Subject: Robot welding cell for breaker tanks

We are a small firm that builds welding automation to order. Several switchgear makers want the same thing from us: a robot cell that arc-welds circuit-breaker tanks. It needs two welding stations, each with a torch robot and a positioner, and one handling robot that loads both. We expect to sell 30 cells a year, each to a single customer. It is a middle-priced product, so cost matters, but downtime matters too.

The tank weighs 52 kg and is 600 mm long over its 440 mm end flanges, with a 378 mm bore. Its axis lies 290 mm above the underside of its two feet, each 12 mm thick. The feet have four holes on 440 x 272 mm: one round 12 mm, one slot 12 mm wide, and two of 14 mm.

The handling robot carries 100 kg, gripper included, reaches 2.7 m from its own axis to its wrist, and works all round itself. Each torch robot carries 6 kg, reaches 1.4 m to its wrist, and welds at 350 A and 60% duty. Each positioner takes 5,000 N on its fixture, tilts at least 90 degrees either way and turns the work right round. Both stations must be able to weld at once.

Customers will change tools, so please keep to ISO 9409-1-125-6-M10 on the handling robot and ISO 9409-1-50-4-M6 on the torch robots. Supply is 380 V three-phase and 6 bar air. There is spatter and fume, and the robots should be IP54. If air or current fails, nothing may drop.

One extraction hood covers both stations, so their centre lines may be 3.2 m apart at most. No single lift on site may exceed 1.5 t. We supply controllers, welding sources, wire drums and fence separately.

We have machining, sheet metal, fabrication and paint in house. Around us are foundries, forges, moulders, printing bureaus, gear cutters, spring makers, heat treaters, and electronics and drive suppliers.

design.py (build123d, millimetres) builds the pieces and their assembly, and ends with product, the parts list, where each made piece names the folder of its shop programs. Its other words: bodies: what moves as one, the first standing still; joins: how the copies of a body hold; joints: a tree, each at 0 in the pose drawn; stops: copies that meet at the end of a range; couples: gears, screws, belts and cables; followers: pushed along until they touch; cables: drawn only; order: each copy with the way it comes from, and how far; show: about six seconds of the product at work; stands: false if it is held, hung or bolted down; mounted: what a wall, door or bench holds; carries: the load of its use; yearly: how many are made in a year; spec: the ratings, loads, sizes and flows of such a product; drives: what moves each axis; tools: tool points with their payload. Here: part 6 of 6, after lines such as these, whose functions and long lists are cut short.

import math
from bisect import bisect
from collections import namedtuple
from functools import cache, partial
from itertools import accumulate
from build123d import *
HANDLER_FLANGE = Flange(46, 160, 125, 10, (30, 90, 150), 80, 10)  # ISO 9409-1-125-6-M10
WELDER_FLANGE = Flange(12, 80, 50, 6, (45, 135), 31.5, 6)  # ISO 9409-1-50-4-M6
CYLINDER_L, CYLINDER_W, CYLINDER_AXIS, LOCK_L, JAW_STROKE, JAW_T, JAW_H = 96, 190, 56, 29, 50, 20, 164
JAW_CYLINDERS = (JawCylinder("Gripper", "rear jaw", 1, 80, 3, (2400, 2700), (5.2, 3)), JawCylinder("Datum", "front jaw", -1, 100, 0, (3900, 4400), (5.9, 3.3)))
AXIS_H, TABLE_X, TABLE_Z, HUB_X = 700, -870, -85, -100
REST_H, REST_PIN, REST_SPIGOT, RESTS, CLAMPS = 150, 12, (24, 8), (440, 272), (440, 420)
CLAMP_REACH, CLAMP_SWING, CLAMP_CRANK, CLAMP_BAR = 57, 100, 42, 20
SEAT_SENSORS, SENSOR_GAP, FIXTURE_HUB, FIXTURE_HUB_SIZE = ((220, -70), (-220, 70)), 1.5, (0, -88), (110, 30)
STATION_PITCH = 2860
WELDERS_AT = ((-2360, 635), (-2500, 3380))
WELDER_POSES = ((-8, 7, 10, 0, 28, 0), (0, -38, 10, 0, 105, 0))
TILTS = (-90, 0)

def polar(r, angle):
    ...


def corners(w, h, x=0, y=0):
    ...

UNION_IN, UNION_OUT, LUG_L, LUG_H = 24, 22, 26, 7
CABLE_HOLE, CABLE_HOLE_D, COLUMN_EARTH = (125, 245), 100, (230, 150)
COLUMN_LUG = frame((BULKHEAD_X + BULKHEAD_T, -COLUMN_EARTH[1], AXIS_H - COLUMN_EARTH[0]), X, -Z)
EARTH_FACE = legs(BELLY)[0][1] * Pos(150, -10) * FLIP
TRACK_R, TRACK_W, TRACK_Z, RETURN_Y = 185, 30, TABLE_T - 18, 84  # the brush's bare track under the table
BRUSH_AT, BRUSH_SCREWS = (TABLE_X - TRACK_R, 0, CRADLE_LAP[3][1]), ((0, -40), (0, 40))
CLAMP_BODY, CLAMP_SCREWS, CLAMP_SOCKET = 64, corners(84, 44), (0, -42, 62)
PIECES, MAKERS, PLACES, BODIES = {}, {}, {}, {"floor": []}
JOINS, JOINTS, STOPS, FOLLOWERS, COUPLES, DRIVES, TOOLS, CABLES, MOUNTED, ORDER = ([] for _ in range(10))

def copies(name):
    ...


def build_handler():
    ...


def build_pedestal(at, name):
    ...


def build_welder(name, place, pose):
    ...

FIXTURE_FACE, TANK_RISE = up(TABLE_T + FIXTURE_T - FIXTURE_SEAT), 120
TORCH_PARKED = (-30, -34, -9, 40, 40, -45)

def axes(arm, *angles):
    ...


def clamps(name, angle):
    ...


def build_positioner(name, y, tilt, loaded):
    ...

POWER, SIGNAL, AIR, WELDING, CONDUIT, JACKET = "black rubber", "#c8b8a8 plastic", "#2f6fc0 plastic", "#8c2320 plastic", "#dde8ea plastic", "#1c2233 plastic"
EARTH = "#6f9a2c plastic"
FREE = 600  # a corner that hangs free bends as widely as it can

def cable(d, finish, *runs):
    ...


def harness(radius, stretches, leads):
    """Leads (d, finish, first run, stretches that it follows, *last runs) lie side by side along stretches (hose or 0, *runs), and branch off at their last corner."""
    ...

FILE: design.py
def wire_positioner(base, at, tilting, turning):
    x, z = CABLE_HOLE
    column, cradle = (lambda *spots: ("floor", base, spots)), (lambda *spots: (tilting.output, at, spots))
    duct = lambda y: column((750, y - 570, 8), (640, y - 545, 8))
    fixture = lambda *spots: (turning.output, turning.hub * FIXTURE_FACE, spots)
    (hub_x, hub_y), (hub_l, hub_h) = FIXTURE_HUB, FIXTURE_HUB_SIZE

    def rising(u, v, h, *onward):
        """Up through the table's bore, and on across the fixture."""
        return cradle((-700, -110, -340), (TABLE_X + u, v - 85, -330), (TABLE_X + u, v, -290)), fixture((u, v, h), *onward)

    def clamp(u, v, h):
        lane = polar(12, math.degrees(math.atan2(v, u)) + (22 if h > 30 else -22))
        return rising(*lane, h, (0.45 * u, 0.25 * v, h), (0.6 * u, v, h), (u - math.copysign(CLAMP_BODY / 2, u), v, h))

    for side in (1, -1):
        socket = lambda k: [(hub_x + side * (k + 0.5) * hub_l / 6, hub_y, h) for h in (hub_h + 12, CLAMP_SOCKET[2])]
        for k, v in enumerate((CLAMPS[1] / 2 + CLAMP_SOCKET[1], -CLAMPS[1] / 2 - CLAMP_SOCKET[1])):
            cable(5, SIGNAL, fixture(*socket(k), (side * 70, v, CLAMP_SOCKET[2]), (side * (CLAMPS[0] / 2 - 22), v, CLAMP_SOCKET[2])))
        u, v = SEAT_SENSORS[side < 0]
        cable(5, SIGNAL, fixture(*socket(2), (side * 120, v, CLAMP_SOCKET[2]), (u - side * 12, v, CLAMP_SOCKET[2])))
    harness(62, [
        (0, column((520, -520, 24), (200, -500, 24, FREE), (x, -440, z, FREE), (x, -335, z), (x, -270, z), (200, -150, z), (200, -150, 330))),
        (0, column((200, -150, AXIS_H), (200, 0, AXIS_H)), cradle((-270, 0, 0), (-330, 0, -370), (-500, 0, -400))),
    ], [
        (16, WELDING, duct(0), 2, cradle((-620, 110, -420), (-900, 120, -400), (BRUSH_AT[0], RETURN_Y - 1.5, -330), (BRUSH_AT[0], RETURN_Y - 1.5, -96), (BRUSH_AT[0], 30, -96))),
        (9, POWER, duct(14), 2, turning.plug(60)),
        (7, SIGNAL, duct(-12), 2, cradle((-640, 100, -435, FREE), (-860, 100, -435, FREE), (-860, -110, -435, FREE), (-630, -110, -425, FREE)), turning.plug(50, True)),
        *((6, POWER, duct(24 + 7 * k), 2, *clamp(*p)) for k, p in enumerate((*p, port) for p in corners(*CLAMPS) for port in (28, 48))),
        (6, SIGNAL, duct(80), 2, *rising(0, 0, 18, (hub_x + 24, hub_y + 55, 18), (hub_x + 24, hub_y + 30, 18))),
        (6, POWER, duct(-20), 2, cradle((-700, -150, -400), (-960, -120, -330)), (tilting.output, at * EARTH_FACE, [(0, 0, -60), (0, 0, -10)])),
        (7, SIGNAL, duct(-28), 1, column((346, -80, 405)), tilting.plug(40, True)),
        (12, POWER, duct(-39), 1, tilting.plug(50)),
        (7, EARTH, duct(-50), 1, ("floor", base * COLUMN_LUG, [(70, 0, LUG_H), (LUG_L, 0, LUG_H)])),
    ])


STATIONS = ("near", "far")
for k, station in enumerate(STATIONS):
    build_positioner(station, k * STATION_PITCH, TILTS[k], loaded=k == 0)
BALANCER = build_handler()
for k, station in enumerate(STATIONS):
    build_pedestal(Pos(*WELDERS_AT[k]), station)
    build_welder(f"{station} welder", WELDERS_AT[k], WELDER_POSES[k])


GRIP = {c.jaw: JAW_STROKE - c.spare for c in JAW_CYLINDERS}

SHOW = [
    {"move": {**axes("near welder", 0.6, 3.3, -4, -0.6, 1.3, 1), **axes("handler", -30, 14, -20, 15, 6, -28), "far turn": 60}, "seconds": 0.8, "steady": True},
    {"move": {**axes("near welder", 1.1, 10.4, -12.9, -1, 3.5, 2), **axes("handler", -89.1, 35.1, -24, 0, -11.1, -84.6), "far turn": 180}, "seconds": 1.5, "steady": True},
    {"move": {**axes("near welder", *TORCH_PARKED), **axes("handler", -10, 15, -25, -15, 10, -10)}, "seconds": 0.9},
    {"move": {"near tilt": 90, "near turn": 180, "far tilt": -45, **axes("handler", 35, 15, -25, 0, 10, 40), **axes("far welder", -8, 35, -8, 30, -60, -34)}, "seconds": 1.5},
    {"move": {**axes("handler", 80.48, 39.44, -33.27, 0, -6.17, 84.98), **axes("far welder", 10, 0, 0, 0, 0, 0)}, "seconds": 0.8},
    {"move": axes("handler", 80.48, 40.24, -21.83, 0, -18.41, 84.98), "seconds": 0.6},
    {"move": GRIP, "seconds": 0.3},
    {"move": clamps("near", CLAMP_SWING), "seconds": 0.5},
    {"move": {**axes("handler", 80.48, 39.97, -23.23, 0, -16.74, 84.98), "tank lift": TANK_RISE / 3}, "seconds": 0.2, "steady": True},
    {"move": {**axes("handler", 80.48, 39.75, -24.67, 0, -15.08, 84.98), "tank lift": 2 * TANK_RISE / 3}, "seconds": 0.2, "steady": True},
    {"move": {**axes("handler", 80.48, 39.58, -26.15, 0, -13.43, 84.98), "tank lift": TANK_RISE}, "seconds": 0.2, "steady": True},
]

if __name__ == "__main__":
    assembly = Compound(children=[
        *copies("Sole plate"),  # Sole plate
        *copies("Sole rib"),  # Sole rib
        *copies("Sole web"),  # Sole web
        *copies("Sole gusset"),  # Sole gusset
        *copies("Sole top"),  # Sole top
        *copies("Column foot"),  # Column foot
        *copies("Column side"),  # Column side
        *copies("Column bulkhead"),  # Column bulkhead
        *copies("Column front"),  # Column front
        *copies("Column roof"),  # Column roof
        *copies("Tilt gear case"),  # Tilt gear case
        *copies("Large pinion"),  # Large pinion
        *copies("Cable sleeve 320C"),  # Cable sleeve 320C
        *copies("Large centre gear"),  # Large centre gear
        *copies("Motor hood"),  # Motor hood
        *copies("Hood end"),  # Hood end
        *copies("Cradle drum"),  # Cradle drum
        *copies("Cradle side"),  # Cradle side
        *copies("Cradle back"),  # Cradle back
        *copies("Cradle shelf"),  # Cradle shelf
        *copies("Cradle rib"),  # Cradle rib
        *copies("Counterweight"),  # Counterweight
        *copies("Weight cheek"),  # Weight cheek
        *copies("Cradle belly"),  # Cradle belly
        *copies("Cradle deck"),  # Cradle deck
        *copies("Cradle breast"),  # Cradle breast
        *copies("Cradle crown"),  # Cradle crown
        *copies("Table gear case"),  # Table gear case
        *copies("Medium pinion"),  # Medium pinion
        *copies("Cable sleeve 120C"),  # Cable sleeve 120C
        *copies("Medium centre gear"),  # Medium centre gear
        *copies("Cradle hatch"),  # Cradle hatch
        *copies("Table"),  # Table
        *copies("Fixture plate"),  # Fixture plate
        *copies("Fixture rest"),  # Fixture rest
        *copies("Spatter guard"),  # Spatter guard
        *copies("Handler shoulder"),  # Handler shoulder
        *copies("Handler turret"),  # Handler turret
        *copies("Handler base"),  # Handler base
        *copies("Crush tube cap"),  # Crush tube cap
        *copies("Stop frame"),  # Stop frame
        *copies("Crush tube"),  # Crush tube
        *copies("Stop dog"),  # Stop dog
        *copies("Stop bar"),  # Stop bar
        *copies("Stop pin"),  # Stop pin
        *copies("Handler upper arm"),  # Handler upper arm
        *copies("Crank pin"),  # Crank pin
        *copies("Handler shoulder cap"),  # Handler shoulder cap
        *copies("Balancer lid"),  # Balancer lid
        *copies("Balancer rod"),  # Balancer rod
        *copies("Outer balancer spring"),  # Outer balancer spring
        *copies("Middle balancer spring"),  # Middle balancer spring
        *copies("Inner balancer spring"),  # Inner balancer spring
        *copies("Spring plate"),  # Spring plate
        *copies("Balancer barrel"),  # Balancer barrel
        *copies("Trunnion pin"),  # Trunnion pin
        *copies("Bearing retainer"),  # Bearing retainer
        *copies("Trunnion washer"),  # Trunnion washer
        *copies("Crank washer"),  # Crank washer
        *copies("Handler elbow"),  # Handler elbow
        *copies("Hose stand"),  # Hose stand
        *copies("Handler roll case"),  # Handler roll case
        *copies("Handler elbow cap"),  # Handler elbow cap
        *copies("Forearm collar"),  # Forearm collar
        *copies("Handler forearm"),  # Handler forearm
        *copies("Wrist housing"),  # Wrist housing
        *copies("Handler wrist body"),  # Handler wrist body
        *copies("Motor disc"),  # Motor disc
        *copies("Handler tool flange"),  # Handler tool flange
        *copies("Input housing"),  # Input housing
        *copies("Motor plate 80"),  # Motor plate 80
        *copies("Wrist trunnion"),  # Wrist trunnion
        *copies("Wrist cover"),  # Wrist cover
        *copies("Gripper adapter"),  # Gripper adapter
        *copies("Gripper beam"),  # Gripper beam
        *copies("Gripper jaw"),  # Gripper jaw
        *copies("Jaw finger"),  # Jaw finger
        *copies("Handler connector plate"),  # Handler connector plate
        *copies("Handler base cover"),  # Handler base cover
        *copies("Battery board"),  # Battery board
        *copies("Pedestal foot"),  # Pedestal foot
        *copies("Pedestal tube"),  # Pedestal tube
        *copies("Pedestal gusset"),  # Pedestal gusset
        *copies("Pedestal top"),  # Pedestal top
        *copies("Floor duct"),  # Floor duct
        *copies("Welder shoulder"),  # Welder shoulder
        *copies("Welder turret"),  # Welder turret
        *copies("Cable sleeve 50C"),  # Cable sleeve 50C
        *copies("Welder base"),  # Welder base
        *copies("Welder hub cap"),  # Welder hub cap
        *copies("Welder upper arm"),  # Welder upper arm
        *copies("Welder elbow"),  # Welder elbow
        *copies("Cable sleeve 40"),  # Cable sleeve 40
        *copies("Small centre gear"),  # Small centre gear
        *copies("Small pinion"),  # Small pinion
        *copies("Torch cable guide"),  # Torch cable guide
        *copies("Feeder bracket"),  # Feeder bracket
        *copies("Forearm hub"),  # Forearm hub
        *copies("Welder forearm"),  # Welder forearm
        *copies("Welder wrist body"),  # Welder wrist body
        *copies("Cable sleeve 25"),  # Cable sleeve 25
        *copies("Wrist centre gear"),  # Wrist centre gear
        *copies("Wrist pinion"),  # Wrist pinion
        *copies("Motor cap"),  # Motor cap
        *copies("Welder tool flange"),  # Welder tool flange
        *copies("Cable sleeve 20"),  # Cable sleeve 20
        *copies("Motor plate 40"),  # Motor plate 40
        *copies("Forearm cover"),  # Forearm cover
        *copies("Welder connector plate"),  # Welder connector plate
        *copies("Welder base cover"),  # Welder base cover
        *copies("Levelling screw"),  # Levelling screw
        *copies("Floor anchor 20"),  # Floor anchor 20
        *copies("Sight plug"),  # Sight plug
        *copies("Cap screw M16x40, thread lock"),  # Cap screw M16x40, thread lock
        *copies("Grommet 100"),  # Grommet 100
        *copies("Earth terminal"),  # Earth terminal
        *copies("Toothed washer"),  # Toothed washer
        *copies("Cap screw M6x10, thread lock"),  # Cap screw M6x10, thread lock
        *copies("Dowel 12x24"),  # Dowel 12x24
        *copies("Diamond pin 12"),  # Diamond pin 12
        *copies("Grease plug M8x8, thread lock"),  # Grease plug M8x8, thread lock
        *copies("Motor O-ring 114.3"),  # Motor O-ring 114.3
        *copies("Motor 180 stator"),  # Motor 180 stator
        *copies("Motor 180 rotor"),  # Motor 180 rotor
        *copies("Motor 180 brake"),  # Motor 180 brake
        *copies("Motor 180 encoder"),  # Motor 180 encoder
        *copies("Motor 180 bearing"),  # Motor 180 bearing
        *copies("Set screw M6x8, thread lock"),  # Set screw M6x8, thread lock
        *copies("Cap screw M12x40, thread lock"),  # Cap screw M12x40, thread lock
        *copies("Cap screw M16x55, thread lock"),  # Cap screw M16x55, thread lock
        *copies("Face seal 76"),  # Face seal 76
        *copies("Reducer 320C case"),  # Reducer 320C case
        *copies("Reducer 320C carrier"),  # Reducer 320C carrier
        *copies("Reducer 320C input shaft"),  # Reducer 320C input shaft
        *copies("Reducer 320C main bearing"),  # Reducer 320C main bearing
        *copies("Reducer 320C cycloid disc"),  # Reducer 320C cycloid disc
        *copies("Reducer 320C lip seal"),  # Reducer 320C lip seal
        *copies("Reducer 320C shaft seal"),  # Reducer 320C shaft seal
        *copies("Reducer 320C O-ring"),  # Reducer 320C O-ring
        *copies("Cap screw M12x55, thread lock"),  # Cap screw M12x55, thread lock
        *copies("Cap screw M6x12, thread lock"),  # Cap screw M6x12, thread lock
        *copies("Stop buffer 40"),  # Stop buffer 40
        *copies("Cap screw M16x80, thread lock"),  # Cap screw M16x80, thread lock
        *copies("Dowel 10x20"),  # Dowel 10x20
        *copies("Diamond pin 10"),  # Diamond pin 10
        *copies("Motor O-ring 110"),  # Motor O-ring 110
        *copies("Motor 130 stator"),  # Motor 130 stator
        *copies("Motor 130 rotor"),  # Motor 130 rotor
        *copies("Motor 130 brake"),  # Motor 130 brake
        *copies("Motor 130 encoder"),  # Motor 130 encoder
        *copies("Motor 130 bearing"),  # Motor 130 bearing
        *copies("Set screw M5x6, thread lock"),  # Set screw M5x6, thread lock
        *copies("Cap screw M8x25, thread lock"),  # Cap screw M8x25, thread lock
        *copies("Face seal 48"),  # Face seal 48
        *copies("Reducer 120C case"),  # Reducer 120C case
        *copies("Reducer 120C carrier"),  # Reducer 120C carrier
        *copies("Reducer 120C input shaft"),  # Reducer 120C input shaft
        *copies("Reducer 120C main bearing"),  # Reducer 120C main bearing
        *copies("Reducer 120C cycloid disc"),  # Reducer 120C cycloid disc
        *copies("Reducer 120C lip seal"),  # Reducer 120C lip seal
        *copies("Reducer 120C shaft seal"),  # Reducer 120C shaft seal
        *copies("Reducer 120C O-ring"),  # Reducer 120C O-ring
        *copies("Cap screw M10x40, thread lock"),  # Cap screw M10x40, thread lock
        *copies("Panel connector"),  # Panel connector
        *copies("Return brush"),  # Return brush
        *copies("Cap screw M6x16, thread lock"),  # Cap screw M6x16, thread lock
        *copies("Grommet 30"),  # Grommet 30
        *copies("Cap screw M12x35, thread lock"),  # Cap screw M12x35, thread lock
        *copies("Cap screw M12x30, thread lock"),  # Cap screw M12x30, thread lock
        *copies("Swing clamp"),  # Swing clamp
        *copies("Swing clamp arm"),  # Swing clamp arm
        *copies("Clamp spindle"),  # Clamp spindle
        *copies("Clamp plunger"),  # Clamp plunger
        *copies("Spindle lock nut"),  # Spindle lock nut
        *copies("Seat sensor"),  # Seat sensor
        *copies("Fixture sensor hub"),  # Fixture sensor hub
        *copies("Breaker tank"),  # Breaker tank
        *copies("Cap screw M16x60, thread lock"),  # Cap screw M16x60, thread lock
        *copies("Stop pad"),  # Stop pad
        *copies("Cap screw M10x70, thread lock"),  # Cap screw M10x70, thread lock
        *copies("Dowel 25x50"),  # Dowel 25x50
        *copies("Diamond pin 25"),  # Diamond pin 25
        *copies("Cap screw M16x100, thread lock"),  # Cap screw M16x100, thread lock
        *copies("Guide bush 68"),  # Guide bush 68
        *copies("Harness seal 68"),  # Harness seal 68
        *copies("Hose clamp 46"),  # Hose clamp 46
        *copies("Reducer 500N case"),  # Reducer 500N case
        *copies("Reducer 500N carrier"),  # Reducer 500N carrier
        *copies("Reducer 500N input shaft"),  # Reducer 500N input shaft
        *copies("Reducer 500N main bearing"),  # Reducer 500N main bearing
        *copies("Reducer 500N cycloid disc"),  # Reducer 500N cycloid disc
        *copies("Reducer 500N lip seal"),  # Reducer 500N lip seal
        *copies("Reducer 500N O-ring"),  # Reducer 500N O-ring
        *copies("Motor 180L stator"),  # Motor 180L stator
        *copies("Motor 180L rotor"),  # Motor 180L rotor
        *copies("Motor 180L brake"),  # Motor 180L brake
        *copies("Motor 180L encoder"),  # Motor 180L encoder
        *copies("Motor 180L bearing"),  # Motor 180L bearing
        *copies("Stop sleeve"),  # Stop sleeve
        *copies("Cable bush 74"),  # Cable bush 74
        *copies("Cable bush 42"),  # Cable bush 42
        *copies("Grease plug M24x20, thread lock"),  # Grease plug M24x20, thread lock
        *copies("Rod bush"),  # Rod bush
        *copies("Rod eye"),  # Rod eye
        *copies("Lock nut M36, thread lock"),  # Lock nut M36, thread lock
        *copies("Cap screw M8x35, thread lock"),  # Cap screw M8x35, thread lock
        *copies("Cap screw M12x45, thread lock"),  # Cap screw M12x45, thread lock
        *copies("Pivot bearing outer ring"),  # Pivot bearing outer ring
        *copies("Pivot bearing inner ring"),  # Pivot bearing inner ring
        *copies("Cap screw M8x20, thread lock"),  # Cap screw M8x20, thread lock
        *copies("Reducer 380N case"),  # Reducer 380N case
        *copies("Reducer 380N carrier"),  # Reducer 380N carrier
        *copies("Reducer 380N input shaft"),  # Reducer 380N input shaft
        *copies("Reducer 380N main bearing"),  # Reducer 380N main bearing
        *copies("Reducer 380N cycloid disc"),  # Reducer 380N cycloid disc
        *copies("Reducer 380N lip seal"),  # Reducer 380N lip seal
        *copies("Reducer 380N O-ring"),  # Reducer 380N O-ring
        *copies("Blanking plug M12x10, thread lock"),  # Blanking plug M12x10, thread lock
        *copies("Junction box"),  # Junction box
        *copies("Terminal block"),  # Terminal block
        *copies("Motor O-ring 70"),  # Motor O-ring 70
        *copies("Motor 80 stator"),  # Motor 80 stator
        *copies("Motor 80 rotor"),  # Motor 80 rotor
        *copies("Motor 80 brake"),  # Motor 80 brake
        *copies("Motor 80 encoder"),  # Motor 80 encoder
        *copies("Motor 80 bearing"),  # Motor 80 bearing
        *copies("Cap screw M6x20, thread lock"),  # Cap screw M6x20, thread lock
        *copies("Cap screw M5x20, thread lock"),  # Cap screw M5x20, thread lock
        *copies("Wrist reducer 42N case"),  # Wrist reducer 42N case
        *copies("Wrist reducer 42N carrier"),  # Wrist reducer 42N carrier
        *copies("Wrist reducer 42N input shaft"),  # Wrist reducer 42N input shaft
        *copies("Wrist reducer 42N main bearing"),  # Wrist reducer 42N main bearing
        *copies("Wrist reducer 42N cycloid disc"),  # Wrist reducer 42N cycloid disc
        *copies("Wrist reducer 42N lip seal"),  # Wrist reducer 42N lip seal
        *copies("Wrist reducer 42N O-ring"),  # Wrist reducer 42N O-ring
        *copies("Diamond pin 8"),  # Diamond pin 8
        *copies("Cap screw M6x30, thread lock"),  # Cap screw M6x30, thread lock
        *copies("Cap screw M10x35, thread lock"),  # Cap screw M10x35, thread lock
        *copies("Grease plug M20x20, thread lock"),  # Grease plug M20x20, thread lock
        *copies("Wrist reducer 80N case"),  # Wrist reducer 80N case
        *copies("Wrist reducer 80N carrier"),  # Wrist reducer 80N carrier
        *copies("Wrist reducer 80N input shaft"),  # Wrist reducer 80N input shaft
        *copies("Wrist reducer 80N main bearing"),  # Wrist reducer 80N main bearing
        *copies("Wrist reducer 80N cycloid disc"),  # Wrist reducer 80N cycloid disc
        *copies("Wrist reducer 80N lip seal"),  # Wrist reducer 80N lip seal
        *copies("Wrist reducer 80N O-ring"),  # Wrist reducer 80N O-ring
        *copies("Input bearing outer ring"),  # Input bearing outer ring
        *copies("Input bearing inner ring"),  # Input bearing inner ring
        *copies("Input shaft seal"),  # Input shaft seal
        *copies("Cap screw M8x40, thread lock"),  # Cap screw M8x40, thread lock
        *copies("Motor 80L stator"),  # Motor 80L stator
        *copies("Motor 80L rotor"),  # Motor 80L rotor
        *copies("Motor 80L brake"),  # Motor 80L brake
        *copies("Motor 80L encoder"),  # Motor 80L encoder
        *copies("Motor 80L bearing"),  # Motor 80L bearing
        *copies("Pulley 5M 36T"),  # Pulley 5M 36T
        *copies("Set screw M4x5, thread lock"),  # Set screw M4x5, thread lock
        *copies("Motor plate spacer"),  # Motor plate spacer
        *copies("Cap screw M6x35, thread lock"),  # Cap screw M6x35, thread lock
        *copies("Pulley 5M 60T"),  # Pulley 5M 60T
        *copies("Set screw M4x12, thread lock"),  # Set screw M4x12, thread lock
        *copies("Toothed belt 5M"),  # Toothed belt 5M
        *copies("Wrist bearing outer ring"),  # Wrist bearing outer ring
        *copies("Wrist bearing inner ring"),  # Wrist bearing inner ring
        *copies("Cap screw M6x50, thread lock"),  # Cap screw M6x50, thread lock
        *copies("Lead coupling"),  # Lead coupling
        *copies("Hose clamp 42"),  # Hose clamp 42
        *copies("Hose clamp 28"),  # Hose clamp 28
        *copies("Gripper cylinder"),  # Gripper cylinder
        *copies("Gripper piston"),  # Gripper piston
        *copies("Datum cylinder"),  # Datum cylinder
        *copies("Datum piston"),  # Datum piston
        *copies("Tool junction"),  # Tool junction
        *copies("Valve block"),  # Valve block
        *copies("Sensor hub"),  # Sensor hub
        *copies("Gripper camera"),  # Gripper camera
        *copies("Cap screw M10x130, thread lock"),  # Cap screw M10x130, thread lock
        *copies("Tool connector"),  # Tool connector
        *copies("Bulkhead union"),  # Bulkhead union
        *copies("Power connector"),  # Power connector
        *copies("Cap screw M4x10, thread lock"),  # Cap screw M4x10, thread lock
        *copies("Board spacer"),  # Board spacer
        *copies("Cap screw M3x6, thread lock"),  # Cap screw M3x6, thread lock
        *copies("Cap screw M5x12, thread lock"),  # Cap screw M5x12, thread lock
        *copies("Cap screw M5x10, thread lock"),  # Cap screw M5x10, thread lock
        *copies("Floor anchor 32"),  # Floor anchor 32
        *copies("Dowel 8x16"),  # Dowel 8x16
        *copies("Reducer 50C case"),  # Reducer 50C case
        *copies("Reducer 50C carrier"),  # Reducer 50C carrier
        *copies("Reducer 50C input shaft"),  # Reducer 50C input shaft
        *copies("Reducer 50C main bearing"),  # Reducer 50C main bearing
        *copies("Reducer 50C cycloid disc"),  # Reducer 50C cycloid disc
        *copies("Reducer 50C lip seal"),  # Reducer 50C lip seal
        *copies("Reducer 50C shaft seal"),  # Reducer 50C shaft seal
        *copies("Reducer 50C O-ring"),  # Reducer 50C O-ring
        *copies("Guide bush 42"),  # Guide bush 42
        *copies("Harness seal 42"),  # Harness seal 42
        *copies("Hose clamp 36"),  # Hose clamp 36
        *copies("Reducer 60N case"),  # Reducer 60N case
        *copies("Reducer 60N carrier"),  # Reducer 60N carrier
        *copies("Reducer 60N input shaft"),  # Reducer 60N input shaft

        *copies("Reducer 60N main bearing"),  # Reducer 60N main bearing
        *copies("Reducer 60N cycloid disc"),  # Reducer 60N cycloid disc
        *copies("Reducer 60N lip seal"),  # Reducer 60N lip seal
        *copies("Reducer 60N O-ring"),  # Reducer 60N O-ring
        *copies("Stop buffer 25"),  # Stop buffer 25
        *copies("Cable bush 54"),  # Cable bush 54
        *copies("Grease plug M16x12, thread lock"),  # Grease plug M16x12, thread lock
        *copies("Cap screw M4x8, thread lock"),  # Cap screw M4x8, thread lock
        *copies("Reducer 25N case"),  # Reducer 25N case
        *copies("Reducer 25N carrier"),  # Reducer 25N carrier
        *copies("Reducer 25N input shaft"),  # Reducer 25N input shaft
        *copies("Reducer 25N main bearing"),  # Reducer 25N main bearing
        *copies("Reducer 25N cycloid disc"),  # Reducer 25N cycloid disc
        *copies("Reducer 25N lip seal"),  # Reducer 25N lip seal
        *copies("Reducer 25N O-ring"),  # Reducer 25N O-ring
        *copies("Diamond pin 6"),  # Diamond pin 6
        *copies("Cap screw M6x25, thread lock"),  # Cap screw M6x25, thread lock
        *copies("Face seal 50"),  # Face seal 50
        *copies("Roll reducer circular spline"),  # Roll reducer circular spline
        *copies("Roll reducer flexspline"),  # Roll reducer flexspline
        *copies("Roll reducer wave generator"),  # Roll reducer wave generator
        *copies("Roll reducer main bearing"),  # Roll reducer main bearing
        *copies("Roll reducer lip seal"),  # Roll reducer lip seal
        *copies("Roll reducer O-ring"),  # Roll reducer O-ring
        *copies("Diamond pin 5"),  # Diamond pin 5
        *copies("Motor O-ring 50"),  # Motor O-ring 50
        *copies("Motor 60 stator"),  # Motor 60 stator
        *copies("Motor 60 rotor"),  # Motor 60 rotor
        *copies("Motor 60 brake"),  # Motor 60 brake
        *copies("Motor 60 encoder"),  # Motor 60 encoder
        *copies("Motor 60 bearing"),  # Motor 60 bearing
        *copies("Cap screw M5x16, thread lock"),  # Cap screw M5x16, thread lock
        *copies("Wire feeder"),  # Wire feeder
        *copies("Cap screw M8x30, thread lock"),  # Cap screw M8x30, thread lock
        *copies("Dowel 6x12"),  # Dowel 6x12
        *copies("Cable bush 25"),  # Cable bush 25
        *copies("Cable bush 17"),  # Cable bush 17
        *copies("Blanking plug M8x6, thread lock"),  # Blanking plug M8x6, thread lock
        *copies("Bend reducer circular spline"),  # Bend reducer circular spline
        *copies("Bend reducer flexspline"),  # Bend reducer flexspline
        *copies("Bend reducer wave generator"),  # Bend reducer wave generator
        *copies("Bend reducer main bearing"),  # Bend reducer main bearing
        *copies("Bend reducer lip seal"),  # Bend reducer lip seal
        *copies("Bend reducer O-ring"),  # Bend reducer O-ring
        *copies("Diamond pin 3"),  # Diamond pin 3
        *copies("Cap screw M4x20, thread lock"),  # Cap screw M4x20, thread lock
        *copies("Face seal 28"),  # Face seal 28
        *copies("Twist reducer circular spline"),  # Twist reducer circular spline
        *copies("Twist reducer flexspline"),  # Twist reducer flexspline
        *copies("Twist reducer wave generator"),  # Twist reducer wave generator
        *copies("Twist reducer main bearing"),  # Twist reducer main bearing
        *copies("Twist reducer lip seal"),  # Twist reducer lip seal
        *copies("Twist reducer O-ring"),  # Twist reducer O-ring
        *copies("Diamond pin 4"),  # Diamond pin 4
        *copies("Motor O-ring 30"),  # Motor O-ring 30
        *copies("Motor 40 stator"),  # Motor 40 stator
        *copies("Motor 40 rotor"),  # Motor 40 rotor
        *copies("Motor 40 brake"),  # Motor 40 brake
        *copies("Motor 40 encoder"),  # Motor 40 encoder
        *copies("Motor 40 bearing"),  # Motor 40 bearing
        *copies("Cap screw M4x12, thread lock"),  # Cap screw M4x12, thread lock
        *copies("Cap screw M4x50, thread lock"),  # Cap screw M4x50, thread lock
        *copies("Pulley 3M 30T"),  # Pulley 3M 30T
        *copies("Pulley 3M 48T"),  # Pulley 3M 48T
        *copies("Toothed belt 3M"),  # Toothed belt 3M
        *copies("Cap screw M4x16, thread lock"),  # Cap screw M4x16, thread lock
        *copies("Collision mount"),  # Collision mount
        *copies("Torch neck"),  # Torch neck
        *copies("Neck nut"),  # Neck nut
        *copies("Gas nozzle"),  # Gas nozzle
        *copies("Sensor box"),  # Sensor box
        *copies("Seam sensor"),  # Seam sensor
        *copies("Welding connector"),  # Welding connector
        *copies("Grommet 44"),  # Grommet 44
        *copies("Edge guard"),  # Edge guard
        *copies("Pedestal seal"),  # Pedestal seal
    ])

product = {
    "name": "Arc welding cell with three six-axis industrial robot arms and two positioners",
    "yearly": 30,
    "pieces": PIECES,
    "bodies": BODIES,
    "joins": JOINS,
    "joints": JOINTS,
    "stops": STOPS,
    "followers": FOLLOWERS,
    "couples": COUPLES,
    **BALANCER,
    "drives": DRIVES,
    "tools": TOOLS,
    # Rails, from cabinets and welding sources that stand apart, with their isolators and fuses (mains 3 x 380 V, 63 A a station):
    #   540 V DC link -> one servo driver an axis, with its overload trip; peak current 40 A (180L), 36 A (180 frame), 14 A (130), 12 A (80L), 9 A (80), 5 A (60), 2 A (40)
    #   24 V 10 A a cabinet -> one output a brake (0.3 to 1.5 A); valves, camera, sensor hubs, seam sensor; 24 V 4 A -> wire feeder, by the power socket
    #   5 V 1 A from the drivers -> encoders; 3.6 V 0.3 mA from each arm's battery board -> their turn counts (the positioners' cells are in the cabinets)
    #   350 A at 31 V a station, 60% duty, on 70 mm2 -> welding connector, four cores of 16 mm2 through the arm, wire feeder, torch cable, torch;
    #     back by tank, rests, fixture plate and table, whose seats are milled and left bare, and by the brush on the table's track
    #   Earth: 16 mm2 to a terminal of its own on each base and column; a lead from the power connector to a terminal in each upper arm;
    #     the other links by their motors' earth cores
    # Every motor has two leads with keyed plugs: phases, earth and brake from the power connector, and its encoder's from the signal connector,
    # where the battery board joins it. Each J6's two leads part at a coupling under the wrist's or forearm's cover.
    # From its coupling on, the handling J6's leads are PUR robot cable for a torsion of 360 degrees a metre each way, and lie loose and untied.
    # Gripper: 24 V and bus from the tool socket, and air from the union, go to the junction box and through the 28 mm hose to the tool junction,
    # and on from there to camera, valve block and sensor hub.
    # Each cylinder has two air lines through its check valves, and a third that releases its rod lock only while the jaws move: without air or current both jaws stay where they are.
    # The datum jaw shuts first. While the gripper is on, the controller keeps J6 within the half turn each way that its hose allows.
    # In each torch arm, all leads and the welding cores are PUR robot cable for a torsion of 360 degrees a metre each way; with the gas tube they lie loose and untied from the base's grommet to the turret's clamp.
    # Torch: gas goes from the union to the feeder's valve and down the torch cable, which has the cores of collision switch and seam sensor too.
    # Fixture: each swing clamp has two air lines; without air its toggle keeps it shut. 24 V 0.3 A and bus go through both hollow axes to the fixture's sensor hub,
    # which reads open and locked from each clamp, and a seat sensor under each foot. A loaded cradle tilts only on two seated and four locked; the handling arm lifts only on four open.
    # Both cradles weld tilted toward their own torch arm; the far one tilts the other way only while the handling arm's tail is turned away from it.
    # Stop buttons on cabinets and pendants, and the fence switches: two channels open the drivers' contactors and the brakes' 24 V, and cut the arc.
    "cables": CABLES,
    "order": ORDER,
    "show": SHOW,
    "carries": [{"on": [f"Fixture plate-{k}"], "newtons": 5000} for k in (1, 2)],
    "stands": False,
    "mounted": MOUNTED,
    "spec": {
        "grams": 3850000,  # an estimate: handling arm 1,050 kg, torch arms 160 each, positioners 1,150 each, with tools and pedestals
        "volts": 380,
        "watts": 20000,  # the drives' mean draw, an estimate; welding is apart
        "ip": 54,  # the arms' rating; the connectors' own gaskets, and the liquid gasket under covers, connector plates and reducer faces, are not drawn
        "mates": [["Handler tool flange-1", f"PCD {HANDLER_FLANGE.circle}"], ["Welder tool flange-1", f"PCD {WELDER_FLANGE.circle}"]],
    },
}
